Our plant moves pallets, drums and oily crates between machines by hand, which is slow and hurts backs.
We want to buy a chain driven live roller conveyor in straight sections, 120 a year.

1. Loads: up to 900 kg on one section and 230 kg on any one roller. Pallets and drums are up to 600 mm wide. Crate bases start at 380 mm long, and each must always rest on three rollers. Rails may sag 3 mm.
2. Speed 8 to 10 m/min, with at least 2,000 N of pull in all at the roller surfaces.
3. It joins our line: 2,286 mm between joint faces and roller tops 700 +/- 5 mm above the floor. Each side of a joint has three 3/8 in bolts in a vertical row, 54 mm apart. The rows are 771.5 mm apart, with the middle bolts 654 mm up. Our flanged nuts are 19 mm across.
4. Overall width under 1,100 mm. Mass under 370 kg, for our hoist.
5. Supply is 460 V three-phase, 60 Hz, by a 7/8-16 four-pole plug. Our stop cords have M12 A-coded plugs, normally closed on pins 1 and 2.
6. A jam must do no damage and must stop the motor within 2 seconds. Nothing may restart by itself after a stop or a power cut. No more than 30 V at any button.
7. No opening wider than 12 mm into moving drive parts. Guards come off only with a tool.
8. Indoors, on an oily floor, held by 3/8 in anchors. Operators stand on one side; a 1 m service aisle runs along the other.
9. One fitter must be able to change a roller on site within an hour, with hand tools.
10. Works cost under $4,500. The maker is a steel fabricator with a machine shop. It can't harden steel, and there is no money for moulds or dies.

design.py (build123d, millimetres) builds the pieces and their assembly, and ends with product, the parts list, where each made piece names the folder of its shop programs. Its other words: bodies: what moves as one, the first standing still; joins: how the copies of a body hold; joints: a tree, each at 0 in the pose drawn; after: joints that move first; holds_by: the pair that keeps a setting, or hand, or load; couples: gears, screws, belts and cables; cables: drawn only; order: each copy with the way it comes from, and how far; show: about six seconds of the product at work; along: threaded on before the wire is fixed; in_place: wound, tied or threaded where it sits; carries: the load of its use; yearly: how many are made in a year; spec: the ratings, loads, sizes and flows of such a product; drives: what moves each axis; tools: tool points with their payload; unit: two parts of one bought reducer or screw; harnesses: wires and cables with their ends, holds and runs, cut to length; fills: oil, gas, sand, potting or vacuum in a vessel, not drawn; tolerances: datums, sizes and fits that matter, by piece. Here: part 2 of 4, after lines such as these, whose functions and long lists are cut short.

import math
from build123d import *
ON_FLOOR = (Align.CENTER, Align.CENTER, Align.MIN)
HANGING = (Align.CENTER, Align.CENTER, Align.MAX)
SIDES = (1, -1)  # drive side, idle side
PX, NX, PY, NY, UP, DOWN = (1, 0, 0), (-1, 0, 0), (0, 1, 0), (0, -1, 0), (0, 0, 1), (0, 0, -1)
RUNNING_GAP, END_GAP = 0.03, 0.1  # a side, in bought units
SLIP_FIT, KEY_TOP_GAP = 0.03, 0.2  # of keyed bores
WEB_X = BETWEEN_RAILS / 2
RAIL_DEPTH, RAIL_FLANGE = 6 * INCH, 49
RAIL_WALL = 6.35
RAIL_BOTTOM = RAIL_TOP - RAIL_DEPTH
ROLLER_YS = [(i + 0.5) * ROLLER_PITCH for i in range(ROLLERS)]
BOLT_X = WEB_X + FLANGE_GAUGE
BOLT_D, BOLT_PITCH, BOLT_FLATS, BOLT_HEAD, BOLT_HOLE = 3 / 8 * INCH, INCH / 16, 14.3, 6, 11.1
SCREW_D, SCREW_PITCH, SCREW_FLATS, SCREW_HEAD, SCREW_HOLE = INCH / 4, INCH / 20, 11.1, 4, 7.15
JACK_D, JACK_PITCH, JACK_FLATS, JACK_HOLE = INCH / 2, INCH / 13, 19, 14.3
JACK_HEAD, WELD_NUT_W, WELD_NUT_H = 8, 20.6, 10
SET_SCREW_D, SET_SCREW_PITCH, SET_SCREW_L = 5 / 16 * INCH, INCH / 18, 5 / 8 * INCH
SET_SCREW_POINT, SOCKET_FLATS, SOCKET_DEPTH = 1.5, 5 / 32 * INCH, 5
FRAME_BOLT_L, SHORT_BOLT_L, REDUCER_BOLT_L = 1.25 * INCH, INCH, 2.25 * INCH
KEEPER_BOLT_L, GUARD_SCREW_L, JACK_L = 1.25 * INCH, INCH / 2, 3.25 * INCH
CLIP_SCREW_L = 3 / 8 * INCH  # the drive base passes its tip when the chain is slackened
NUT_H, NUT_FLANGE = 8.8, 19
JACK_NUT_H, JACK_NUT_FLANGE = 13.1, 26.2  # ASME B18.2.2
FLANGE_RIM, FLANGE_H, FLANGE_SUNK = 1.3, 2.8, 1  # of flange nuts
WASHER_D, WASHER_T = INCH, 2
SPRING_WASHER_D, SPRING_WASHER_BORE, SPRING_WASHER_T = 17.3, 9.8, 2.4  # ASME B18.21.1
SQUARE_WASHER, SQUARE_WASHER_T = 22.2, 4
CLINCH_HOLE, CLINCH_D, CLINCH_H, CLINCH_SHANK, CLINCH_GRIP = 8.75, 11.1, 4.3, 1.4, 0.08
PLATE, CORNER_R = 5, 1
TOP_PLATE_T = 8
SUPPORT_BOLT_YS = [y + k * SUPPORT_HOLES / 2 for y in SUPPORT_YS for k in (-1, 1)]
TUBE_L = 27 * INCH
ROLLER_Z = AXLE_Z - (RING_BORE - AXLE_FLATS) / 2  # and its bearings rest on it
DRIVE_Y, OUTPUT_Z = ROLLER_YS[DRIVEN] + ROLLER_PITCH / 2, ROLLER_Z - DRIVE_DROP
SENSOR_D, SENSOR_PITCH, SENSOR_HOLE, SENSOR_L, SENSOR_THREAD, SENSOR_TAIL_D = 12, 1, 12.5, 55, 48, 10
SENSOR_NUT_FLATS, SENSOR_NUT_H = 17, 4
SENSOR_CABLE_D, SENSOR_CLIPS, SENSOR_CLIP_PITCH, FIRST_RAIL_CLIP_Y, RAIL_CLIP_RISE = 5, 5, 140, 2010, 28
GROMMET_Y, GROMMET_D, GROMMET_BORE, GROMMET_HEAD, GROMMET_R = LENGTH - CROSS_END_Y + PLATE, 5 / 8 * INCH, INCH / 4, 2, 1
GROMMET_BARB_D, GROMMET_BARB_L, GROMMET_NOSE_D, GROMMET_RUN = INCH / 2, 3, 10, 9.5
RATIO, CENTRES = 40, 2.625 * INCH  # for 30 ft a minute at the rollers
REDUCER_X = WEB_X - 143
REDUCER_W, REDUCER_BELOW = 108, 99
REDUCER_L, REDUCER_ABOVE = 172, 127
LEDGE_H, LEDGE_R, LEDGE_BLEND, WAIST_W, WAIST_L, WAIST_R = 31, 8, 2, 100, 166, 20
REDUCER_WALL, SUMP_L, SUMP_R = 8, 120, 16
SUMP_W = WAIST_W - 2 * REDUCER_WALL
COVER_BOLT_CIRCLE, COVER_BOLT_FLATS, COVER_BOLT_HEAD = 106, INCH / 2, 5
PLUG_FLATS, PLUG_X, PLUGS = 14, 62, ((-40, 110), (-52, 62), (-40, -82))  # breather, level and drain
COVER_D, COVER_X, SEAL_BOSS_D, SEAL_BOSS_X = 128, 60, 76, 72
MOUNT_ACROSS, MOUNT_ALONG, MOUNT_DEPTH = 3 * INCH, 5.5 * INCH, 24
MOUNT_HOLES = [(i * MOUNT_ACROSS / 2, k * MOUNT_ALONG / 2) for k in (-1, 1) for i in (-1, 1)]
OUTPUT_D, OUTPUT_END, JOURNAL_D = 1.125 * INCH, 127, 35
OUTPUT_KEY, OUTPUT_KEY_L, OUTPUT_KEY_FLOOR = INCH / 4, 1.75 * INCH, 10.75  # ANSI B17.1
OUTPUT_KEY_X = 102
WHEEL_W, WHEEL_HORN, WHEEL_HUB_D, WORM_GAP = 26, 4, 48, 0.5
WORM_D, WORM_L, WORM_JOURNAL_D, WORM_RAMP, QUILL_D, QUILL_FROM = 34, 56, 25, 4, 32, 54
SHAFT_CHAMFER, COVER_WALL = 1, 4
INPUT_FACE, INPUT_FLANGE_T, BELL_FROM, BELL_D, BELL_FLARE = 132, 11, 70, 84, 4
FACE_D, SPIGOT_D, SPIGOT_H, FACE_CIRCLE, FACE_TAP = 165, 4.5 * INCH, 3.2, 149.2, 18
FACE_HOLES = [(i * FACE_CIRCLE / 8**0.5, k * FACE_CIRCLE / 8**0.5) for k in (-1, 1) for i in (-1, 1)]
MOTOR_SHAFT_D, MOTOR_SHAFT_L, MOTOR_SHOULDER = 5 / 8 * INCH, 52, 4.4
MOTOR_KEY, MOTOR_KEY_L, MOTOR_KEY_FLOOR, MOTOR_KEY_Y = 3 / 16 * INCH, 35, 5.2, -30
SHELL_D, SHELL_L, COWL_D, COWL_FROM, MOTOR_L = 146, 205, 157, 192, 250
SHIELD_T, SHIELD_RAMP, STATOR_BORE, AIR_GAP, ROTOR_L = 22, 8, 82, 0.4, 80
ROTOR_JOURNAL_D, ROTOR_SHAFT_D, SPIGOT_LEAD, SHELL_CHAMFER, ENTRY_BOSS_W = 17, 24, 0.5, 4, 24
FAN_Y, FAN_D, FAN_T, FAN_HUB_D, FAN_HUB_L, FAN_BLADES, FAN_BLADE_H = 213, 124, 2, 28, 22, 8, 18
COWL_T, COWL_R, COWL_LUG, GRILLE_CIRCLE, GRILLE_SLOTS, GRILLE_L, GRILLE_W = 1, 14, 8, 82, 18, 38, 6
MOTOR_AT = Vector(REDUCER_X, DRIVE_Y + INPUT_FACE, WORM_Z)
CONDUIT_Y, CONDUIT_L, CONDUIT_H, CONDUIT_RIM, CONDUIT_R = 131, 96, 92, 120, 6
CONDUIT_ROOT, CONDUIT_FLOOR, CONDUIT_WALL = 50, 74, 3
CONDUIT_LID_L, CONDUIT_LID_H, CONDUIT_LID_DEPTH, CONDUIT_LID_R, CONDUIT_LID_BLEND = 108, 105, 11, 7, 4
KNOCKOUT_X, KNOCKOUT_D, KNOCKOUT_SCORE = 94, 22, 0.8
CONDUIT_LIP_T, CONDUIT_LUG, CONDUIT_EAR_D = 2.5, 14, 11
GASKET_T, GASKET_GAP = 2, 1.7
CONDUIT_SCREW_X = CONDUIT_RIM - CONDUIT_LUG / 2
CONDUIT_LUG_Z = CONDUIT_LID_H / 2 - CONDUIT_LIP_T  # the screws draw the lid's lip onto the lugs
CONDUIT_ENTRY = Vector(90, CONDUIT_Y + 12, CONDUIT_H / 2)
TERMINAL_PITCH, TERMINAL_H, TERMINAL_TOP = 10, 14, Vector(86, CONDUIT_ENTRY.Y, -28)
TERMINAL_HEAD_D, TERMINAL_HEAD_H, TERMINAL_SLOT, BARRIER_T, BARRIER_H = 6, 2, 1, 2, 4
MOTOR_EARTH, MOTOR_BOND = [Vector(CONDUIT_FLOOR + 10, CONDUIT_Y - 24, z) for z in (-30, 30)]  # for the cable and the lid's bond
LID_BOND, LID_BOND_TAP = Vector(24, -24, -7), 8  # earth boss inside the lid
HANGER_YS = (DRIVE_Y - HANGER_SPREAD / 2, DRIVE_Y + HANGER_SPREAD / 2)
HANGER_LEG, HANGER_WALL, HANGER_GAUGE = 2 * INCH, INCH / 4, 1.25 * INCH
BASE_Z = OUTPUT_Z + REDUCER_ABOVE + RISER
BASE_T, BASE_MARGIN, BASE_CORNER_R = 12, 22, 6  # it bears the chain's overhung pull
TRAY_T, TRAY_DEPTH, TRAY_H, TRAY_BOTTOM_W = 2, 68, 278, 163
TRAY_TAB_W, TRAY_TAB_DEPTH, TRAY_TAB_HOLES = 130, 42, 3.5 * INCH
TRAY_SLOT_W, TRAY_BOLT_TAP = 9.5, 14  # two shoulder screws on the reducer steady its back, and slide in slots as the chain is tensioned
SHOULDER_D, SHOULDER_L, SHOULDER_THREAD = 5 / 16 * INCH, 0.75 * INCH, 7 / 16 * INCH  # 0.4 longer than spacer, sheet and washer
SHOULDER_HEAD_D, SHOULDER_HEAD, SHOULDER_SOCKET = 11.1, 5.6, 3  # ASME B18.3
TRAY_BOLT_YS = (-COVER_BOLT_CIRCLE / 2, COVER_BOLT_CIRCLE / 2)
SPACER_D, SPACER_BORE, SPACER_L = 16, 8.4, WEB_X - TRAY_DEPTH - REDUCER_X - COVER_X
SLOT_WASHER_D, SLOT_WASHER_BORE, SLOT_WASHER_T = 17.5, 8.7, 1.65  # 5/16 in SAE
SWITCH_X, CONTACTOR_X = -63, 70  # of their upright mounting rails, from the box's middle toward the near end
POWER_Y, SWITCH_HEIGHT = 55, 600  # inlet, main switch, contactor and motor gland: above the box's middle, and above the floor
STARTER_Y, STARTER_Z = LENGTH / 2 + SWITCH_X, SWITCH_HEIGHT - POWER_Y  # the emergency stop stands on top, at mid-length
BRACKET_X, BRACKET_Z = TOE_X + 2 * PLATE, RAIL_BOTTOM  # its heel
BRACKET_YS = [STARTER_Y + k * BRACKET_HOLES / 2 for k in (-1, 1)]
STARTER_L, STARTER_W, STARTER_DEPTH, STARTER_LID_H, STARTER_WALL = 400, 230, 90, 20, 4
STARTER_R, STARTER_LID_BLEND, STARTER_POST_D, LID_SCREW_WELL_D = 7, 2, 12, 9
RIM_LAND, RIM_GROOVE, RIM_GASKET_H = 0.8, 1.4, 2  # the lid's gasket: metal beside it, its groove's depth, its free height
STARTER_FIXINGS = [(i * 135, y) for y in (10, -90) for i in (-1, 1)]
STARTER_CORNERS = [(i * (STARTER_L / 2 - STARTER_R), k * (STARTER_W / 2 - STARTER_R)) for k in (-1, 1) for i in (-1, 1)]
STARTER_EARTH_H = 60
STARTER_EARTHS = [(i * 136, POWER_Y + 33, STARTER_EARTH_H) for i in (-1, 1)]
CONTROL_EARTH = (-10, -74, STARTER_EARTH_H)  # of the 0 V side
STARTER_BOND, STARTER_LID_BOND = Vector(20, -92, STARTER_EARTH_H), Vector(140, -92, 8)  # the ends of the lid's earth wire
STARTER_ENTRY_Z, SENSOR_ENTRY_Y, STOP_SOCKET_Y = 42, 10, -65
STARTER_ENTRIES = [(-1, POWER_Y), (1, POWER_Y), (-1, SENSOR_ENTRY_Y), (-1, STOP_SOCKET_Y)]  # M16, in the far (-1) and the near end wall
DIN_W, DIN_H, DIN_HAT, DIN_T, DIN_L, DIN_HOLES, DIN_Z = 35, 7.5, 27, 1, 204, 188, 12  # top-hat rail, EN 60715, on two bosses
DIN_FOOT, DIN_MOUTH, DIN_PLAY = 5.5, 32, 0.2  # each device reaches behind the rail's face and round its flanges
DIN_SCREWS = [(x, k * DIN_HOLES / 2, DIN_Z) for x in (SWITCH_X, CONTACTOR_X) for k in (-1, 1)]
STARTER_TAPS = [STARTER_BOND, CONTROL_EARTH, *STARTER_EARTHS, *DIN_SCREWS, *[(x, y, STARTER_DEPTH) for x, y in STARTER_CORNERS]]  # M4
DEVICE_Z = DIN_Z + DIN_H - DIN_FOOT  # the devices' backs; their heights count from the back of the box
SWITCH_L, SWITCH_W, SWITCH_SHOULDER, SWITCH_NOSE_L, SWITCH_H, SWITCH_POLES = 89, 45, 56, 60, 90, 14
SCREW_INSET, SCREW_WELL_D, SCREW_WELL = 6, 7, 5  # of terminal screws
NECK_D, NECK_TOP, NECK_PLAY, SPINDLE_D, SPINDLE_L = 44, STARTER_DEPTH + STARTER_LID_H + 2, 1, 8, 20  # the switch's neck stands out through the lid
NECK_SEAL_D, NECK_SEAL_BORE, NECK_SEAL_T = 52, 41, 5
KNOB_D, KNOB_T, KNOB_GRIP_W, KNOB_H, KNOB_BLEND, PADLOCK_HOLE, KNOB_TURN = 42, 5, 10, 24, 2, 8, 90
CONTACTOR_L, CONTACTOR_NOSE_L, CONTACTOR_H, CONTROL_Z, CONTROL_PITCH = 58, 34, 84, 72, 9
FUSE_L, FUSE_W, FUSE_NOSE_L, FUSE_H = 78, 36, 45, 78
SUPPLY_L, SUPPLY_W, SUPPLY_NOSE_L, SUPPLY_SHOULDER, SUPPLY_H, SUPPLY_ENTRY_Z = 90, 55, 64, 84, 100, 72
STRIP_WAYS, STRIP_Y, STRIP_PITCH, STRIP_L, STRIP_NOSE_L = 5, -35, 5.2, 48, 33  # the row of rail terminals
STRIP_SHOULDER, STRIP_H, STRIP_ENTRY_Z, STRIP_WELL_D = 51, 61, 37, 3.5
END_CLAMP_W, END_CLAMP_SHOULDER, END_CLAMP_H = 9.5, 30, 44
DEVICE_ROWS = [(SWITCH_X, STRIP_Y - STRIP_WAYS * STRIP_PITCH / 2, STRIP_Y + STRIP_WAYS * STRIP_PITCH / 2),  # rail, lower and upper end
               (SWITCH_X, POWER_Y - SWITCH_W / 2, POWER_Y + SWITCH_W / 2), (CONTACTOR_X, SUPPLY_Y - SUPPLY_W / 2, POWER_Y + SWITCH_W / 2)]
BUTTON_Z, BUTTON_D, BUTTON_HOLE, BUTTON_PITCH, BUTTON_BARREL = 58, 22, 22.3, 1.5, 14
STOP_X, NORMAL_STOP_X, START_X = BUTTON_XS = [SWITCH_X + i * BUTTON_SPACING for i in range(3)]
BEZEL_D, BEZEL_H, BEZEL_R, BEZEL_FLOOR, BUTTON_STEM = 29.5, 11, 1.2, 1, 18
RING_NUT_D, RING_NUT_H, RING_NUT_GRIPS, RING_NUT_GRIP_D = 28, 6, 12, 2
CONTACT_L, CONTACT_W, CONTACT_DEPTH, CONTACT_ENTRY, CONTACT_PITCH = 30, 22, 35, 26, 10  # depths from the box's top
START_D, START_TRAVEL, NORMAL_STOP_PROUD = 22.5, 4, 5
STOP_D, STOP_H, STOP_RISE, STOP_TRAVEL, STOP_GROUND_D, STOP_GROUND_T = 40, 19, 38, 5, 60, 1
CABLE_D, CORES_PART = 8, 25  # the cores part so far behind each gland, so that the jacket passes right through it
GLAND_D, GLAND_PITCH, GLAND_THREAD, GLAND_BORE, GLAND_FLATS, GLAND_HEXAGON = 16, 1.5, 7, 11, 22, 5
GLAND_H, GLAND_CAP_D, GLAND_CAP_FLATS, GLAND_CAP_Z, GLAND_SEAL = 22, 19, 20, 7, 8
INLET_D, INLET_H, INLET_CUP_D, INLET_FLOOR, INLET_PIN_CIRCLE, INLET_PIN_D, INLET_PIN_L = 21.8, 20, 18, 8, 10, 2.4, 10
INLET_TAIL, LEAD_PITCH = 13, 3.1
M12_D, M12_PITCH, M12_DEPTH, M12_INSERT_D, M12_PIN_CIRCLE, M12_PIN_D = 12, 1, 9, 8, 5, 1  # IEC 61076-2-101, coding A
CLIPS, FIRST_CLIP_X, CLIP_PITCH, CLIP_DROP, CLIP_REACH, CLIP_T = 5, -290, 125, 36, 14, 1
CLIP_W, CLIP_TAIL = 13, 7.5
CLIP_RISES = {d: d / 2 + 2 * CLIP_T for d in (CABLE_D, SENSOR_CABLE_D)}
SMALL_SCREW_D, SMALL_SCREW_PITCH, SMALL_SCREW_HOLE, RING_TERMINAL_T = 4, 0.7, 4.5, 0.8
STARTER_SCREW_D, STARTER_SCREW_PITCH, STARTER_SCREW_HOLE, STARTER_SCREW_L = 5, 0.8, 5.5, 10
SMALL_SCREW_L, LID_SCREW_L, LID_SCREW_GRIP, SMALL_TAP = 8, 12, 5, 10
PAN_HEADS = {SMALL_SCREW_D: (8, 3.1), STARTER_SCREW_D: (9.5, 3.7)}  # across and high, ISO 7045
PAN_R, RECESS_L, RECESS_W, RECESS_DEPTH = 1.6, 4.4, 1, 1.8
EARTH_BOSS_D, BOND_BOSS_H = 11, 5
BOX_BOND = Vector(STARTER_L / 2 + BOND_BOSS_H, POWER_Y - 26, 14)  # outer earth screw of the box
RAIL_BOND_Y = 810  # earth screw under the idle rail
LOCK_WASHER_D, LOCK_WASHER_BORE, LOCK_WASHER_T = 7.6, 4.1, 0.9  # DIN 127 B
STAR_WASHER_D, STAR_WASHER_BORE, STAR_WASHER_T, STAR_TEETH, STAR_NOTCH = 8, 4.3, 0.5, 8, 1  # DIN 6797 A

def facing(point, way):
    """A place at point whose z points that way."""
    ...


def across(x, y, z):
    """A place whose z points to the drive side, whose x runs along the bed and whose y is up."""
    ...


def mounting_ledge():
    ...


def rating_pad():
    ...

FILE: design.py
def make_reducer_housing():
    height = REDUCER_BELOW + REDUCER_ABOVE
    with BuildPart() as housing:
        with BuildSketch(Plane.XY.offset(-REDUCER_BELOW)):
            RectangleRounded(WAIST_W, WAIST_L, WAIST_R)
        extrude(amount=height)
        with Locations((0, 0, -REDUCER_BELOW), (0, 0, REDUCER_ABOVE - LEDGE_H)):
            add(mounting_ledge())
        add(rating_pad())
        with Locations(across(0, 0, 0)):  # bearing covers, their bolts and the seal boss
            Cylinder(COVER_D / 2, 2 * COVER_X)
            Cylinder(SEAL_BOSS_D / 2, SEAL_BOSS_X, align=ON_FLOOR)
        with BuildSketch(Plane.YZ):
            with PolarLocations(COVER_BOLT_CIRCLE / 2, 4, 45):
                RegularPolygon(COVER_BOLT_FLATS / 2, 6, major_radius=False)
        extrude(amount=COVER_X + COVER_BOLT_HEAD, both=True)
        with BuildSketch(Plane.YZ):
            with Locations(*PLUGS):
                RegularPolygon(PLUG_FLATS / 2, 6, major_radius=False)
        extrude(amount=-PLUG_X)
        with BuildSketch(Plane.XY.offset(CENTRES)):  # NEMA 56C input flange
            back, floor, recess = INPUT_FACE - INPUT_FLANGE_T, INPUT_FACE - SPIGOT_H - 1, (SPIGOT_D + SLIP_FIT) / 2
            Polygon((0, BELL_FROM), (BELL_D / 2, BELL_FROM), (BELL_D / 2 + BELL_FLARE, back), (FACE_D / 2, back), (FACE_D / 2, INPUT_FACE),
                    (recess, INPUT_FACE), (recess, floor), (0, floor), align=None)
        revolve(axis=Axis((0, 0, CENTRES), PY))
        with BuildSketch(Plane.YZ):  # oil bath
            with Locations((0, (REDUCER_ABOVE - REDUCER_BELOW) / 2)):
                RectangleRounded(SUMP_L, height - 2 * REDUCER_WALL, SUMP_R)
        extrude(amount=SUMP_W / 2, both=True, mode=Mode.SUBTRACT)
        with Locations(across(COVER_WALL - COVER_X, 0, 0)):
            Cylinder(JOURNAL_D / 2 + RUNNING_GAP, 2 * SEAL_BOSS_X, align=ON_FLOOR, mode=Mode.SUBTRACT)
        with Locations(facing((0, 0, CENTRES), PY)):
            Cylinder(WORM_JOURNAL_D / 2 + RUNNING_GAP, WAIST_L - 2 * REDUCER_WALL, mode=Mode.SUBTRACT)
            Cylinder(QUILL_D / 2 + RUNNING_GAP, INPUT_FACE, align=ON_FLOOR, mode=Mode.SUBTRACT)
        with Locations(*[facing((x, INPUT_FACE, CENTRES + z), PY) for x, z in FACE_HOLES]):
            Hole(BOLT_HOLE / 2, INPUT_FLANGE_T)
        with Locations(*[(x, y, z) for x, y in MOUNT_HOLES for z in (REDUCER_ABOVE, -REDUCER_BELOW)]):
            Cylinder(BOLT_D / 2, 2 * MOUNT_DEPTH, mode=Mode.SUBTRACT)  # tapped 3/8-16
        with Locations(*[across(COVER_X, y, 0) for y in TRAY_BOLT_YS]):
            Hole(SCREW_D / 2, TRAY_BOLT_TAP)  # tapped 1/4-20 for the guard
    return housing.part


def make_reducer_output_shaft():
    """With its bronze wheel, whose teeth are left plain."""
    r, tail, throat = OUTPUT_D / 2, COVER_WALL + 2 * END_GAP - COVER_X, CENTRES - WORM_D / 2 - WORM_GAP
    with BuildPart() as shaft:
        with BuildSketch():
            Polygon((tail, 0), (OUTPUT_END, 0), (OUTPUT_END, r - SHAFT_CHAMFER), (OUTPUT_END - SHAFT_CHAMFER, r),
                    (SEAL_BOSS_X, r), (SEAL_BOSS_X, JOURNAL_D / 2), (tail, JOURNAL_D / 2), align=None)
            Rectangle(SUMP_W - 2 * END_GAP, WHEEL_HUB_D / 2, align=(Align.CENTER, Align.MIN))
            Rectangle(WHEEL_W, throat + WHEEL_HORN, align=(Align.CENTER, Align.MIN))
            with Locations((0, CENTRES)):
                Circle(CENTRES - throat, mode=Mode.SUBTRACT)
        revolve(axis=Axis.X)
        with Locations((OUTPUT_KEY_X, 0, OUTPUT_KEY_FLOOR)):
            add(make_output_key(), mode=Mode.SUBTRACT)
    return shaft.part


def make_reducer_worm():
    """Its quill takes the motor's shaft; the origin is on its own axis; the thread is left plain."""
    r, tail, mouth = WORM_JOURNAL_D / 2, REDUCER_WALL + 2 * END_GAP - WAIST_L / 2, INPUT_FACE - MOTOR_SHOULDER
    with BuildPart() as worm:
        with BuildSketch():
            Polygon((0, tail), (r, tail), (r, -WORM_L / 2 - WORM_RAMP), (WORM_D / 2, -WORM_L / 2), (WORM_D / 2, WORM_L / 2),
                    (r, WORM_L / 2 + WORM_RAMP), (r, QUILL_FROM - WORM_RAMP), (QUILL_D / 2, QUILL_FROM), (QUILL_D / 2, mouth), (0, mouth), align=None)
        revolve(axis=Axis.Y)
        with BuildSketch(Plane.XZ.offset(-mouth)):
            Circle((MOTOR_SHAFT_D + SLIP_FIT) / 2)
            Rectangle(MOTOR_KEY + SLIP_FIT, MOTOR_KEY_FLOOR + MOTOR_KEY + KEY_TOP_GAP, align=(Align.CENTER, Align.MIN))
        extrude(amount=MOTOR_SHAFT_L, mode=Mode.SUBTRACT)
    return worm.part


def square_key(size, length):
    """Round-ended, for an end-milled seat."""
    with BuildPart(mode=Mode.PRIVATE) as key:
        with BuildSketch():
            SlotOverall(length, size)
        extrude(amount=size)
    return key.part


def make_output_key():
    return square_key(OUTPUT_KEY, OUTPUT_KEY_L)


def make_motor_key():
    return square_key(MOTOR_KEY, MOTOR_KEY_L)


# ---------------------------------------------------------------- motor: origin in the middle of its face, shaft to -y


def make_motor_case():
    r = SHELL_D / 2
    with BuildPart() as case:
        with BuildSketch():
            Polygon((0, -SPIGOT_H), (SPIGOT_D / 2 - SPIGOT_LEAD, -SPIGOT_H), (SPIGOT_D / 2, SPIGOT_LEAD - SPIGOT_H), (SPIGOT_D / 2, 0),
                    (FACE_D / 2, 0), (FACE_D / 2, SHIELD_T), (r, SHIELD_T + SHIELD_RAMP), (r, SHELL_L - SHELL_CHAMFER),
                    (r - SHELL_CHAMFER, SHELL_L), (0, SHELL_L), align=None)
        revolve(axis=Axis.Y)
        with BuildSketch(Plane(across(CONDUIT_ROOT, CONDUIT_Y, 0))):  # conduit box
            RectangleRounded(CONDUIT_L, CONDUIT_H, CONDUIT_R)
        extrude(amount=CONDUIT_RIM - GASKET_GAP - CONDUIT_ROOT)
        with Locations((CONDUIT_SCREW_X, CONDUIT_Y, 0)):  # lugs for the lid's screws
            Box(CONDUIT_LUG - 2 * GASKET_GAP, CONDUIT_LUG, 2 * CONDUIT_LUG_Z)
        with BuildSketch(Plane(across(CONDUIT_FLOOR, CONDUIT_Y, 0))):
            RectangleRounded(CONDUIT_L - 2 * CONDUIT_WALL, CONDUIT_H - 2 * CONDUIT_WALL, CONDUIT_R - CONDUIT_WALL)
            with Locations((CONDUIT_ENTRY.Y - CONDUIT_Y, CONDUIT_H / 2)):
                Rectangle(ENTRY_BOSS_W, 2 * GLAND_THREAD, mode=Mode.SUBTRACT)
        extrude(amount=CONDUIT_RIM, mode=Mode.SUBTRACT)
        with BuildSketch(*[Plane((KNOCKOUT_X, CONDUIT_Y + k * CONDUIT_L / 2, 0), PX, (0, k, 0)) for k in (-1, 1)]):  # a knock-out in each side
            Circle(KNOCKOUT_D / 2)
            Circle(KNOCKOUT_D / 2 - KNOCKOUT_SCORE, mode=Mode.SUBTRACT)
        extrude(amount=-KNOCKOUT_SCORE, mode=Mode.SUBTRACT)
        with Locations(facing(MOTOR_EARTH, PX), facing(MOTOR_BOND, PX)):  # earth bosses
            Cylinder(EARTH_BOSS_D / 2, MOTOR_EARTH.X - CONDUIT_FLOOR, align=HANGING)
        with Locations(facing(MOTOR_EARTH, PX), facing(MOTOR_BOND, PX), *[(CONDUIT_SCREW_X, CONDUIT_Y, k * CONDUIT_LUG_Z) for k in (1, -1)]):
            Hole(SMALL_SCREW_D / 2, SMALL_TAP)
        with Locations(*[facing((x, 0, z), NY) for x, z in FACE_HOLES]):
            Hole(BOLT_D / 2, FACE_TAP)  # NEMA 56C, tapped 3/8-16
        with Locations(CONDUIT_ENTRY):
            Hole(GLAND_D / 2, GLAND_THREAD)
        with Locations(facing((0, SHELL_L / 2, 0), PY)):  # stator bore and bearing seats
            Cylinder(STATOR_BORE / 2, SHELL_L - 2 * SHIELD_T, mode=Mode.SUBTRACT)
            Cylinder(ROTOR_JOURNAL_D / 2 + RUNNING_GAP, 2 * SHELL_L, mode=Mode.SUBTRACT)
    return case.part


def make_motor_shaft():
    """With its rotor and fan."""
    with BuildPart() as shaft:
        with Locations(facing((0, -MOTOR_SHOULDER, 0), PY)):
            Cylinder(MOTOR_SHAFT_D / 2, MOTOR_SHAFT_L - MOTOR_SHOULDER, align=HANGING)
            Cylinder(ROTOR_JOURNAL_D / 2, MOTOR_SHOULDER + FAN_Y, align=ON_FLOOR)
        chamfer(shaft.edges().sort_by(Axis.Y)[0], SHAFT_CHAMFER)
        with Locations(facing((0, SHELL_L / 2, 0), PY)):
            Cylinder(ROTOR_SHAFT_D / 2, SHELL_L - 2 * (SHIELD_T + END_GAP))
            Cylinder(STATOR_BORE / 2 - AIR_GAP, ROTOR_L)
        with Locations(facing((0, FAN_Y, 0), PY)):
            Cylinder(FAN_D / 2, FAN_T, align=ON_FLOOR)
            Cylinder(FAN_HUB_D / 2, FAN_HUB_L, align=ON_FLOOR)
            with PolarLocations(FAN_D / 4, FAN_BLADES):
                Box(FAN_D / 2 - 2 * FAN_T, FAN_T, FAN_T + FAN_BLADE_H, align=ON_FLOOR)
        with Locations((0, MOTOR_KEY_Y, MOTOR_KEY_FLOOR)):
            add(make_motor_key(), rotation=(0, 0, 90), mode=Mode.SUBTRACT)
    return shaft.part


def make_motor_fan_cowl():
    """Air enters by the grille and leaves along the shell."""
    with BuildPart() as cowl:
        with Locations(facing((0, COWL_FROM, 0), PY)):
            Cylinder(COWL_D / 2, MOTOR_L - COWL_FROM, align=ON_FLOOR)
        fillet(cowl.edges().sort_by(Axis.Y)[-1], COWL_R)
        offset(amount=-COWL_T, openings=cowl.faces().sort_by(Axis.Y)[0])
        with BuildSketch(Plane.XZ.offset(-COWL_FROM)):  # lugs on the shell
            with PolarLocations((COWL_D - COWL_T - COWL_LUG) / 2, 4, 45):
                Rectangle(COWL_LUG, 1.5 * COWL_LUG)
            Circle(SHELL_D / 2, mode=Mode.SUBTRACT)
        extrude(amount=-COWL_LUG)
        with BuildSketch(Plane.XZ.offset(-MOTOR_L)):
            with PolarLocations(GRILLE_CIRCLE / 2, GRILLE_SLOTS):
                SlotOverall(GRILLE_L, GRILLE_W)
        extrude(amount=2 * COWL_T, mode=Mode.SUBTRACT)
    return cowl.part


def terminal_screw():
    with BuildPart(mode=Mode.PRIVATE) as head:
        Cylinder(TERMINAL_HEAD_D / 2, TERMINAL_HEAD_H, align=ON_FLOOR)
        with Locations((0, 0, TERMINAL_HEAD_H)):
            Box(2 * TERMINAL_HEAD_D, TERMINAL_SLOT, TERMINAL_HEAD_H, mode=Mode.SUBTRACT)
    return head.part


def make_motor_terminal_block():
    """Three screw terminals between barriers; the wires enter at z = 0."""
    depth = 2 * (TERMINAL_TOP.X - CONDUIT_FLOOR)
    with BuildPart() as block:
        Box(depth, 3 * TERMINAL_PITCH + BARRIER_T, TERMINAL_H, align=HANGING)
        with Locations(across(depth / 2, 0, -TERMINAL_H / 2)):
            with GridLocations(TERMINAL_PITCH, 0, 4, 1):
                Box(BARRIER_T, TERMINAL_H, BARRIER_H, align=ON_FLOOR)
            with GridLocations(TERMINAL_PITCH, 0, 3, 1):
                add(terminal_screw())
    return block.part


def make_conduit_box_gasket():
    """Drawn at its free thickness."""
    with BuildPart() as gasket:
        with BuildSketch():
            RectangleRounded(CONDUIT_L + CONDUIT_WALL, CONDUIT_H + CONDUIT_WALL, CONDUIT_R)
            RectangleRounded(CONDUIT_L - 3 * CONDUIT_WALL, CONDUIT_H - 3 * CONDUIT_WALL, CONDUIT_WALL, mode=Mode.SUBTRACT)
        extrude(amount=-GASKET_T)
    return gasket.part


def make_conduit_box_lid():
    """It seats on its gasket at z = 0."""
    with BuildPart() as lid:
        with BuildSketch(Plane.XY.offset(CONDUIT_WALL)):
            RectangleRounded(CONDUIT_LID_L, CONDUIT_LID_H, CONDUIT_LID_R)
        extrude(amount=-CONDUIT_LID_DEPTH)
        fillet(lid.edges().group_by(Axis.Z)[-1], CONDUIT_LID_BLEND)
        with Locations(facing((0, 0, CONDUIT_SCREW_X - CONDUIT_RIM), PY)):  # an ear for each screw
            Cylinder(CONDUIT_EAR_D / 2, CONDUIT_LID_H)
            Hole(SMALL_SCREW_HOLE / 2)
        with BuildSketch():
            RectangleRounded(CONDUIT_LID_L - 2 * CONDUIT_LIP_T, CONDUIT_LID_H - 2 * CONDUIT_LIP_T, CONDUIT_LID_R - CONDUIT_LIP_T)
        extrude(amount=-CONDUIT_LUG, mode=Mode.SUBTRACT)
        with Locations(facing(LID_BOND, DOWN)):
            Cylinder(EARTH_BOSS_D / 2, -LID_BOND.Z, align=HANGING)
            Hole(SMALL_SCREW_D / 2, LID_BOND_TAP)
    return lid.part


# ---------------------------------------------------------------- starter: its back lies on z = 0


def on_starter_top(x):
    return Plane((x, STARTER_W / 2, BUTTON_Z), PX, PY).location


def on_starter_end(k, y):
    return facing((k * STARTER_L / 2, y, STARTER_ENTRY_Z), (k, 0, 0))


def starter_opening():
    with BuildSketch(mode=Mode.PRIVATE) as opening:
        Rectangle(STARTER_L - 2 * GLAND_THREAD, STARTER_W - 2 * STARTER_WALL)
        with Locations(*STARTER_CORNERS):
            Circle(STARTER_POST_D / 2, mode=Mode.SUBTRACT)
    return opening.sketch


def rim_gasket_band():
    """It runs round the box's opening, inside the lid screws."""
    with BuildSketch(mode=Mode.PRIVATE) as band:
        offset(starter_opening(), STARTER_WALL - RIM_LAND, mode=Mode.ADD)
        offset(starter_opening(), RIM_LAND, mode=Mode.SUBTRACT)
    return band.sketch


def make_starter_box():
    with BuildPart() as box:
        with BuildSketch():
            RectangleRounded(STARTER_L, STARTER_W, STARTER_R)
        extrude(amount=STARTER_DEPTH)
        with BuildSketch(Plane.XY.offset(STARTER_WALL)):
            add(starter_opening())
        extrude(amount=STARTER_DEPTH, mode=Mode.SUBTRACT)
        with Locations(STARTER_BOND, CONTROL_EARTH, *STARTER_EARTHS):
            Cylinder(EARTH_BOSS_D / 2, STARTER_EARTH_H - STARTER_WALL, align=HANGING)
        with Locations(*DIN_SCREWS):
            Cylinder(STARTER_POST_D / 2, DIN_Z - STARTER_WALL, align=HANGING)
        with Locations(facing(BOX_BOND, PX)):
            Cylinder(EARTH_BOSS_D / 2, BOND_BOSS_H, align=HANGING)
        with Locations(facing(BOX_BOND, PX), *STARTER_TAPS):
            Hole(SMALL_SCREW_D / 2, SMALL_TAP)
        with Locations(*STARTER_FIXINGS):
            Hole(STARTER_SCREW_HOLE / 2)
        with Locations(*[on_starter_end(k, y) for k, y in STARTER_ENTRIES]):
            Hole(GLAND_D / 2, GLAND_THREAD)
        with Locations(*[on_starter_top(x) for x in BUTTON_XS]):
            Hole(BUTTON_HOLE / 2, STARTER_WALL)
    return box.part


def make_mounting_rail():
    with BuildPart() as rail:
        with BuildSketch(Plane.XZ):
            Rectangle(DIN_HAT, DIN_H, align=(Align.CENTER, Align.MIN))
            with Locations((0, DIN_H)):
                Rectangle(DIN_W, DIN_T, align=(Align.CENTER, Align.MAX))
                Rectangle(DIN_HAT - 2 * DIN_T, DIN_H - DIN_T, align=(Align.CENTER, Align.MAX), mode=Mode.SUBTRACT)
        extrude(amount=DIN_L / 2, both=True)
        with GridLocations(0, DIN_HOLES, 1, 2):
            Hole(SMALL_SCREW_HOLE / 2)
    return rail.part


def rail_case(length, width, shoulder, nose, height, play=DIN_PLAY):
    """The case of a device whose mounting rail runs along y; its terminals face -x and +x."""
    with BuildPart(mode=Mode.PRIVATE) as case:
        with BuildSketch(Plane.XZ):
            with Locations((0, DEVICE_Z)):
                Rectangle(length, shoulder - DEVICE_Z, align=(Align.CENTER, Align.MIN))
                Rectangle(nose, height - DEVICE_Z, align=(Align.CENTER, Align.MIN))
            with Locations((0, DEVICE_Z + DIN_FOOT)):
                Rectangle(DIN_MOUTH, DIN_FOOT, align=(Align.CENTER, Align.MAX), mode=Mode.SUBTRACT)
                Rectangle(DIN_W + play, DIN_T + play, align=(Align.CENTER, Align.MAX), mode=Mode.SUBTRACT)
        extrude(amount=width / 2, both=True)
    return case.part


def screw_terminal_case(length, width, shoulder, nose, height, pitch, ways):
    """With so many terminal screws in its shoulders at -x and at +x."""
    with BuildPart(mode=Mode.PRIVATE) as case:
        add(rail_case(length, width, shoulder, nose, height))
        for k, count in zip((-1, 1), ways):
            with Locations((k * (length / 2 - SCREW_INSET), 0, shoulder - SCREW_WELL)), GridLocations(0, pitch, 1, count):
                Cylinder(SCREW_WELL_D / 2, SCREW_WELL, align=ON_FLOOR, mode=Mode.SUBTRACT)
                add(terminal_screw())
    return case.part


def three_pole_case(length, nose, height):
    """The supply enters at -x and leaves at +x."""
    return screw_terminal_case(length, SWITCH_W, SWITCH_SHOULDER, nose, height, SWITCH_POLES, (3, 3))


def make_control_fuse_holder():
    return screw_terminal_case(FUSE_L, FUSE_W, SWITCH_SHOULDER, FUSE_NOSE_L, FUSE_H, FUSE_W / 2, (2, 2))


def make_control_power_supply():
    """Two phases enter at +x; at -x are two terminals of 0 V and one of +24 V."""
    return screw_terminal_case(SUPPLY_L, SUPPLY_W, SUPPLY_SHOULDER, SUPPLY_NOSE_L, SUPPLY_H, CONTROL_PITCH, (3, 2))


def screwed_rail_block(width, shoulder, height, play):
    with BuildPart() as block:
        add(rail_case(STRIP_L, width, shoulder, STRIP_NOSE_L, height, play))
        with Locations((0, 0, height)), GridLocations(STRIP_NOSE_L - 2 * SCREW_INSET, 0, 2, 1):
            Hole(STRIP_WELL_D / 2, SCREW_WELL)
    return block.part


def make_rail_terminal():
    return screwed_rail_block(STRIP_PITCH, STRIP_SHOULDER, STRIP_H, DIN_PLAY)


def make_end_clamp():
    """Drawn screwed tight on the rail's flanges."""
    return screwed_rail_block(END_CLAMP_W, END_CLAMP_SHOULDER, END_CLAMP_H, 0)


def make_starter_switch():
    """The main switch: three poles with thermal and magnetic trips."""
    with BuildPart() as switch:
        add(three_pole_case(SWITCH_L, SWITCH_NOSE_L, SWITCH_H))
        with Locations((0, 0, NECK_TOP)):
            Cylinder(NECK_D / 2, NECK_TOP - SWITCH_H, align=HANGING)
            Hole(SPINDLE_D / 2 + END_GAP, SPINDLE_L + 1)
    return switch.part


def make_main_switch_knob():
    """Drawn at off, where a padlock through its grip holds the spindle."""
    with BuildPart() as knob:
        with BuildSketch():
            SlotOverall(KNOB_D - 2 * KNOB_BLEND, KNOB_GRIP_W)
        extrude(amount=KNOB_H)
        fillet(knob.edges().group_by(Axis.Z)[-1], KNOB_BLEND)
        with Locations(facing((KNOB_D / 6, 0, (KNOB_T + KNOB_H) / 2), PY)):
            Hole(PADLOCK_HOLE / 2)
        Cylinder(KNOB_D / 2, KNOB_T, align=ON_FLOOR)
        Cylinder(SPINDLE_D / 2, SPINDLE_L, align=HANGING)
    return knob.part

def make_contactor():
    """The upper row of terminals is A1 and A2 of the coil, then 14 and 13 of the holding contact."""
    with BuildPart() as contactor:
        add(three_pole_case(CONTACTOR_L, CONTACTOR_NOSE_L, CONTACTOR_H))
        with Locations((SCREW_INSET - CONTACTOR_NOSE_L / 2, 0, CONTACTOR_H - SCREW_WELL)), GridLocations(0, CONTROL_PITCH, 1, 4):
            Cylinder(SCREW_WELL_D / 2, SCREW_WELL, align=ON_FLOOR, mode=Mode.SUBTRACT)
            add(terminal_screw())
    return contactor.part


def make_starter_lid():
    with BuildPart() as lid:
        with BuildSketch():
            RectangleRounded(STARTER_L, STARTER_W, STARTER_R)
        extrude(amount=STARTER_LID_H)
        fillet(lid.edges().group_by(Axis.Z)[-1], STARTER_LID_BLEND)
        with BuildSketch():
            Rectangle(STARTER_L - 4 * STARTER_R, STARTER_W - 2 * STARTER_WALL)
        extrude(amount=STARTER_LID_H - STARTER_WALL, mode=Mode.SUBTRACT)
        extrude(rim_gasket_band(), amount=RIM_GROOVE, dir=UP, mode=Mode.SUBTRACT)
        with Locations((0, 0, STARTER_LID_H)):
            with Locations((SWITCH_X, POWER_Y)):
                Hole(NECK_D / 2 + NECK_PLAY)
            with Locations(*STARTER_CORNERS):
                CounterBoreHole(SMALL_SCREW_HOLE / 2, LID_SCREW_WELL_D / 2, STARTER_LID_H - LID_SCREW_GRIP)
        with Locations(facing(STARTER_LID_BOND, DOWN)):
            Cylinder(EARTH_BOSS_D / 2, STARTER_LID_H - STARTER_WALL - STARTER_LID_BOND.Z, align=HANGING)
            Hole(SMALL_SCREW_D / 2, LID_BOND_TAP)
    return lid.part


def make_starter_lid_gasket():
    """Stuck into the lid's groove; drawn at its free height."""
    with BuildPart() as gasket:
        extrude(Plane.XY.offset(RIM_GROOVE) * rim_gasket_band(), amount=RIM_GASKET_H, dir=DOWN)
    return gasket.part


def make_switch_neck_seal():
    """Stuck inside the lid, it closes round the main switch's neck; drawn at its free size."""
    with BuildPart() as seal:
        with BuildSketch(Plane.XY.offset(STARTER_LID_H - STARTER_WALL)), Locations((SWITCH_X, POWER_Y)):
            Circle(NECK_SEAL_D / 2)
            Circle(NECK_SEAL_BORE / 2, mode=Mode.SUBTRACT)
        extrude(amount=-NECK_SEAL_T)
    return seal.part


def button_body(bore):
    """For a 22 mm hole, seated on z = 0. The spring, and the plunger that works the contact block, are inside it."""
    with BuildPart(mode=Mode.PRIVATE) as body:
        Cylinder(BEZEL_D / 2, BEZEL_H, align=ON_FLOOR)
        fillet(body.edges().sort_by(Axis.Z)[-1], BEZEL_R)
        Cylinder(BUTTON_D / 2, BUTTON_BARREL, align=HANGING)
        with Locations((0, 0, BEZEL_H)):
            Hole(bore / 2 + END_GAP, BEZEL_H - BEZEL_FLOOR)
    return body.part


def make_button_bezel():
    return button_body(START_D)


def push_button(proud):
    with BuildPart() as button:
        with Locations((0, 0, BEZEL_H + proud)):
            Cylinder(START_D / 2, BEZEL_H + proud - 2 * BEZEL_FLOOR - START_TRAVEL, align=HANGING)
        fillet(button.edges().sort_by(Axis.Z)[-1], BEZEL_R)
    return button.part


def make_start_button():
    """Flush with its bezel."""
    return push_button(0)


def make_normal_stop_button():
    """It stands out of its bezel by more than its stroke."""
    return push_button(NORMAL_STOP_PROUD)


def make_emergency_stop_collar():
    """With the yellow ground of the mushroom."""
    with BuildPart() as collar:
        add(button_body(BUTTON_STEM))
        Cylinder(STOP_GROUND_D / 2, STOP_GROUND_T, align=ON_FLOOR)
    return collar.part


def make_emergency_stop_button():
    with BuildPart() as button:
        with Locations((0, 0, STOP_RISE)):
            Cylinder(STOP_D / 2, STOP_H, align=HANGING)
            fillet(button.edges().sort_by(Axis.Z)[-1], STOP_H / 2)
            Cylinder(BUTTON_STEM / 2, STOP_RISE - 2 * BEZEL_FLOOR - STOP_TRAVEL, align=HANGING)
    return button.part


def make_button_ring_nut():
    with BuildPart() as nut:
        with BuildSketch(Plane.XY.offset(-STARTER_WALL)):
            Circle(RING_NUT_D / 2)
            Circle(BUTTON_D / 2, mode=Mode.SUBTRACT)
            with PolarLocations(RING_NUT_D / 2, RING_NUT_GRIPS):
                Circle(RING_NUT_GRIP_D / 2, mode=Mode.SUBTRACT)
        extrude(amount=-RING_NUT_H)
    return nut.part


def make_contact_block():
    """It clips onto the button's barrel; the wires enter at its end, and their screws face the lid."""
    with BuildPart() as block:
        with BuildSketch(Plane.XY.offset(-BUTTON_BARREL)):
            RectangleRounded(CONTACT_L, CONTACT_W, BEZEL_R)
        extrude(amount=BUTTON_BARREL - CONTACT_DEPTH)
        with Locations(Plane((0, SCREW_WELL - CONTACT_W / 2, -CONTACT_ENTRY), PX, NY)), GridLocations(CONTACT_L - 2 * SCREW_INSET, 0, 2, 1):
            Cylinder(SCREW_WELL_D / 2, SCREW_WELL, align=ON_FLOOR, mode=Mode.SUBTRACT)
            add(terminal_screw())
    return block.part


def threaded_entry():
    """An M16 thread under a hexagon that seats on z = 0."""
    with BuildPart(mode=Mode.PRIVATE) as entry:
        add(hexagon(GLAND_FLATS, GLAND_HEXAGON))
        Cylinder(GLAND_D / 2, GLAND_THREAD, align=HANGING)
        Hole(GLAND_BORE / 2)
    return entry.part


def cable_gland(cable):
    """Drawn with its seal closed on the cable."""
    with BuildPart() as gland:
        Cylinder(GLAND_CAP_D / 2, GLAND_H, align=ON_FLOOR)
        fillet(gland.edges().sort_by(Axis.Z)[-1], GLAND_SEAL / 2)
        with Locations((0, 0, GLAND_CAP_Z)):
            add(hexagon(GLAND_CAP_FLATS, GLAND_SEAL))
        add(threaded_entry())
        Cylinder(GLAND_BORE / 2, GLAND_H - GLAND_SEAL, align=ON_FLOOR, mode=Mode.SUBTRACT)
        Hole(cable / 2)
    return gland.part


def make_cable_gland():
    return cable_gland(CABLE_D)


def make_sensor_cable_gland():
    return cable_gland(SENSOR_CABLE_D)


def make_supply_inlet():
    """The shell of a 7/8-16 four-pole male receptacle."""
    with BuildPart() as inlet:
        add(threaded_entry())
        Cylinder(INLET_D / 2, INLET_H, align=ON_FLOOR)
        with Locations((0, 0, INLET_H)):
            CounterBoreHole(GLAND_BORE / 2, INLET_CUP_D / 2, INLET_H - GLAND_HEXAGON)
    return inlet.part


def make_inlet_insert():
    """Insulates the pins and their leads from the shell."""
    with BuildPart() as insert:
        with Locations((0, 0, INLET_FLOOR)):
            Cylinder(GLAND_BORE / 2, INLET_FLOOR + INLET_TAIL, align=HANGING)
            Cylinder(INLET_CUP_D / 2, INLET_FLOOR - GLAND_HEXAGON, align=HANGING)
            with PolarLocations(INLET_PIN_CIRCLE / 2, 4, 45):
                Cylinder(INLET_PIN_D / 2, INLET_PIN_L, align=ON_FLOOR)
    return insert.part


def make_outside_stop_socket():
    """M12, female; the plug seats on its hexagon. Shell and insert are one solid."""
    with BuildPart() as socket:
        add(threaded_entry())
        with Locations((0, 0, GLAND_HEXAGON)):
            Cylinder(GLAND_BORE / 2, GLAND_HEXAGON + INLET_TAIL, align=HANGING)
        with BuildSketch(Plane.XY.offset(GLAND_HEXAGON)):
            Circle(M12_D / 2)
            Circle(M12_INSERT_D / 2, mode=Mode.SUBTRACT)
            with PolarLocations(M12_PIN_CIRCLE / 2, 4, 45):
                Circle(M12_PIN_D / 2)
        extrude(amount=-M12_DEPTH, mode=Mode.SUBTRACT)
    return socket.part


def make_speed_switch():
    """Its sensing face lies on z = 0; the cable leaves at its lower end."""
    with BuildPart() as switch:
        Cylinder(SENSOR_D / 2, SENSOR_THREAD, align=HANGING)
        chamfer(switch.edges().filter_by(GeomType.CIRCLE), SENSOR_PITCH / 2)
        Cylinder(SENSOR_TAIL_D / 2, SENSOR_L, align=HANGING)
    return switch.part


def make_speed_switch_nut():
    with BuildPart() as nut:
        add(hexagon(SENSOR_NUT_FLATS, SENSOR_NUT_H))
        Hole(SENSOR_D / 2)
    return nut.part


def make_grommet():
    """It is pushed into the rail's web, whose middle lies on z = 0, until its barb springs out behind."""
    with BuildPart() as grommet:
        with Locations((0, 0, -RAIL_WALL / 2)):
            Cylinder(GROMMET_D / 2, GROMMET_HEAD, align=HANGING)
        fillet(grommet.edges().sort_by(Axis.Z)[0], GROMMET_R)
        Cylinder(BOLT_HOLE / 2, RAIL_WALL)
        with Locations((0, 0, RAIL_WALL / 2)):
            Cone(GROMMET_BARB_D / 2, GROMMET_NOSE_D / 2, GROMMET_BARB_L, align=ON_FLOOR)
        Hole(GROMMET_BORE / 2)
    return grommet.part


def cable_clip(cable):
    """A cushioned P-clip: the screw stands at the origin, the cable runs along y."""
    with BuildPart() as clip:
        with BuildSketch(Plane.XZ):
            with Locations((-CLIP_TAIL, 0)):
                Rectangle(CLIP_REACH + CLIP_TAIL, 2 * CLIP_T, align=Align.MIN)
            with Locations((CLIP_REACH, CLIP_RISES[cable])):
                Circle(CLIP_RISES[cable] - 0.1)
                Circle(cable / 2, mode=Mode.SUBTRACT)
        extrude(amount=CLIP_W / 2, both=True)
        Hole(SCREW_HOLE / 2)
    return clip.part


def make_cable_clip():
    return cable_clip(CABLE_D)


def make_sensor_cable_clip():
    return cable_clip(SENSOR_CABLE_D)


# ---------------------------------------------------------------- fasteners


def hexagon(flats, height):
    with BuildPart(mode=Mode.PRIVATE) as head:
        Cylinder(0.58 * flats, height, align=ON_FLOOR)
        chamfer(head.edges().sort_by(Axis.Z)[-1], 0.09 * flats)
        with BuildSketch():
            RegularPolygon(flats / 2, 6, major_radius=False)
        extrude(amount=height, mode=Mode.INTERSECT)
    return head.part


def flanged_hexagon(flats, flange, height):
    with BuildPart(mode=Mode.PRIVATE) as head:
        with BuildSketch(Plane.XZ):
            Polygon((0, 0), (flange / 2, 0), (flange / 2, FLANGE_RIM), (flats / 2 - FLANGE_SUNK, FLANGE_H), (0, FLANGE_H), align=None)
        revolve(axis=Axis.Z)
        add(hexagon(flats, height))
    return head.part


def headed(head, d, length):
    with BuildPart() as bolt:
        Cylinder(d / 2, length, align=HANGING)
        chamfer(bolt.edges().sort_by(Axis.Z)[0], 0.08 * d)
        add(head)
    return bolt.part


def make_frame_bolt():
    return headed(hexagon(BOLT_FLATS, BOLT_HEAD), BOLT_D, FRAME_BOLT_L)


def make_short_bolt():
    return headed(hexagon(BOLT_FLATS, BOLT_HEAD), BOLT_D, SHORT_BOLT_L)


def make_reducer_bolt():
    return headed(hexagon(BOLT_FLATS, BOLT_HEAD), BOLT_D, REDUCER_BOLT_L)


def make_keeper_bolt():
    return headed(hexagon(SCREW_FLATS, SCREW_HEAD), SCREW_D, KEEPER_BOLT_L)


def make_guard_screw():
    return headed(hexagon(SCREW_FLATS, SCREW_HEAD), SCREW_D, GUARD_SCREW_L)


def make_clip_screw():
    return headed(hexagon(SCREW_FLATS, SCREW_HEAD), SCREW_D, CLIP_SCREW_L)


def make_jack_bolt():
    return headed(hexagon(JACK_FLATS, JACK_HEAD), JACK_D, JACK_L)


def make_tray_bolt():
    """A shoulder screw; the shoulder seats on z = 0."""
    with BuildPart() as head:
        Cylinder(SHOULDER_D / 2, SHOULDER_L, align=ON_FLOOR)
        with Locations((0, 0, SHOULDER_L)):
            Cylinder(SHOULDER_HEAD_D / 2, SHOULDER_HEAD, align=ON_FLOOR)
        with BuildSketch(Plane.XY.offset(SHOULDER_L + SHOULDER_HEAD)):
            RegularPolygon(SOCKET_FLATS / 2, 6, major_radius=False)
        extrude(amount=-SHOULDER_SOCKET, mode=Mode.SUBTRACT)
    return headed(head.part, SCREW_D, SHOULDER_THREAD)


def pan_screw(d, length):
    head_d, head_h = PAN_HEADS[d]
    with BuildPart() as head:
        Cylinder(head_d / 2, head_h, align=ON_FLOOR)
        fillet(head.edges().sort_by(Axis.Z)[-1], PAN_R)
        with Locations((0, 0, head_h)), PolarLocations(0, 2, angular_range=180):
            Box(RECESS_L, RECESS_W, RECESS_DEPTH, align=HANGING, mode=Mode.SUBTRACT)
    return headed(head.part, d, length)


def make_small_screw():
    return pan_screw(SMALL_SCREW_D, SMALL_SCREW_L)


def make_lid_screw():
    return pan_screw(SMALL_SCREW_D, LID_SCREW_L)


def make_starter_screw():
    """The O-ring in its head, which shuts the hole in the box, is not drawn."""
    return pan_screw(STARTER_SCREW_D, STARTER_SCREW_L)


def make_set_screw():
    with BuildPart() as screw:
        Cylinder(SET_SCREW_D / 2, SET_SCREW_L, align=HANGING)
        chamfer(screw.edges().sort_by(Axis.Z)[0], SET_SCREW_POINT)
        with BuildSketch():
            RegularPolygon(SOCKET_FLATS / 2, 6, major_radius=False)
        extrude(amount=-SOCKET_DEPTH, mode=Mode.SUBTRACT)
    return screw.part


def make_flange_nut():
    with BuildPart() as nut:
        add(flanged_hexagon(BOLT_FLATS, NUT_FLANGE, NUT_H))
        Hole(BOLT_D / 2)
    return nut.part


def make_jack_nut():
    with BuildPart() as nut:
        add(flanged_hexagon(JACK_FLATS, JACK_NUT_FLANGE, JACK_NUT_H))
        Hole(JACK_D / 2)
    return nut.part


def make_weld_nut():
    with BuildPart() as nut:
        Box(WELD_NUT_W, WELD_NUT_W, WELD_NUT_H, align=ON_FLOOR)
        chamfer(nut.edges().filter_by(Axis.Z), 2 * CORNER_R)
        Hole(JACK_D / 2)
    return nut.part


def make_clinch_nut():
    with BuildPart() as nut:
        Cylinder(CLINCH_D / 2, CLINCH_H, align=ON_FLOOR)
        Cylinder((CLINCH_HOLE + CLINCH_GRIP) / 2, CLINCH_SHANK, align=HANGING)
        Hole(SCREW_D / 2)
    return nut.part


def plain_washer(d, bore, t):
    with BuildPart(mode=Mode.PRIVATE) as washer:
        Cylinder(d / 2, t, align=ON_FLOOR)
        Hole(bore / 2)
    return washer.part


def make_flat_washer():
    return plain_washer(WASHER_D, BOLT_HOLE, WASHER_T)


def make_slot_washer():
    return plain_washer(SLOT_WASHER_D, SLOT_WASHER_BORE, SLOT_WASHER_T)


def make_guard_spacer():
    return plain_washer(SPACER_D, SPACER_BORE, SPACER_L)


def split_washer(d, bore, t):
    """Drawn pressed flat."""
    with BuildPart() as washer:
        add(plain_washer(d, bore, t))
        with Locations(Location((d / 2, 0, t / 2), (30, 0, 0))):
            Box(d, t / 3, 4 * t, mode=Mode.SUBTRACT)
    return washer.part


def make_lock_washer():
    return split_washer(LOCK_WASHER_D, LOCK_WASHER_BORE, LOCK_WASHER_T)


def make_spring_washer():
    return split_washer(SPRING_WASHER_D, SPRING_WASHER_BORE, SPRING_WASHER_T)


def make_star_washer():
    """Locks a screw of the conduit box's lid."""
    with BuildPart() as washer:
        add(plain_washer(STAR_WASHER_D, STAR_WASHER_BORE, STAR_WASHER_T))
        with PolarLocations(STAR_WASHER_D / 2, STAR_TEETH):
            Box(2 * STAR_NOTCH, STAR_NOTCH, 4 * STAR_WASHER_T, mode=Mode.SUBTRACT)
    return washer.part


def make_square_washer():
    with BuildPart() as washer:
        Box(SQUARE_WASHER, SQUARE_WASHER, SQUARE_WASHER_T, align=ON_FLOOR)
        Hole(BOLT_HOLE / 2)
    return washer.part


# ---------------------------------------------------------------- places

RAIL_MID = RAIL_BOTTOM + RAIL_DEPTH / 2
TURNED = {1: Rot(0, 0, 0), -1: Rot(0, 0, 180)}
TRAY_AT = across(WEB_X - TRAY_DEPTH, DRIVE_Y, RAIL_BOTTOM)
REDUCER_AT = Pos(REDUCER_X, DRIVE_Y, OUTPUT_Z)
STARTER_AT = Plane((-BRACKET_X, STARTER_Y, STARTER_Z), NY, NX).location
CONDUIT_LID_AT = Pos(MOTOR_AT) * across(CONDUIT_RIM, CONDUIT_Y, 0)
INLET_AT, MOTOR_GLAND_AT, SENSOR_GLAND_AT, STOP_SOCKET_AT = [STARTER_AT * on_starter_end(k, y) for k, y in STARTER_ENTRIES]
STARTER_LID_AT = STARTER_AT * Pos(0, 0, STARTER_DEPTH)
KNOB_AT = STARTER_AT * Pos(SWITCH_X, POWER_Y, NECK_TOP)
STOP_AT, NORMAL_STOP_AT, START_AT = [STARTER_AT * on_starter_top(x) for x in BUTTON_XS]
STRIP_YS = [STRIP_Y + (i - (STRIP_WAYS - 1) / 2) * STRIP_PITCH for i in range(STRIP_WAYS)]
END_CLAMPS = [(x, y) for x, lower, upper in DEVICE_ROWS for y in (lower - END_CLAMP_W / 2, upper + END_CLAMP_W / 2)]
BEARING_PLACES = [Plane((side * TUBE_L / 2, y, ROLLER_Z), PY, (side, 0, 0)).location for y in ROLLER_YS for side in SIDES]
FRAME_BOLTS = [(side * BOLT_X, y, under) for ys, under in ((SUPPORT_BOLT_YS, TOP_PLATE_T), (HANGER_YS, HANGER_WALL)) for y in ys for side in SIDES]
FRAME_BOLTS += [(-BOLT_X, y, PLATE) for y in BRACKET_YS]
TAB_YS = [DRIVE_Y + k * TRAY_TAB_HOLES / 2 for k in (-1, 1)]
TRAY_BOLTS = [REDUCER_AT * across(COVER_X, y, 0) for y in TRAY_BOLT_YS]
SET_SCREWS = [(UP, OUTPUT_KEY_FLOOR + OUTPUT_KEY), (PY, OUTPUT_D / 2)]  # one on the key, one on the shaft
RAIL_BOND = (-BOLT_X, RAIL_BOND_Y, RAIL_BOTTOM)
EARTH_PLACES = [*[STARTER_AT * Pos(*at) for at in STARTER_EARTHS], facing(MOTOR_AT + MOTOR_EARTH, PX),
                STARTER_AT * facing(BOX_BOND, PX), facing(RAIL_BOND, DOWN), facing(MOTOR_AT + MOTOR_BOND, PX), CONDUIT_LID_AT * facing(LID_BOND, DOWN),
                STARTER_AT * Pos(STARTER_BOND), STARTER_LID_AT * facing(STARTER_LID_BOND, DOWN), STARTER_AT * Pos(*CONTROL_EARTH)]
REDUCER_BOLTS = [Pos(REDUCER_X + x, DRIVE_Y + y, BASE_Z + BASE_T) for x, y in MOUNT_HOLES]
MOTOR_BOLTS = [Pos(MOTOR_AT) * facing((x, -INPUT_FLANGE_T, z), NY) for x, z in FACE_HOLES]
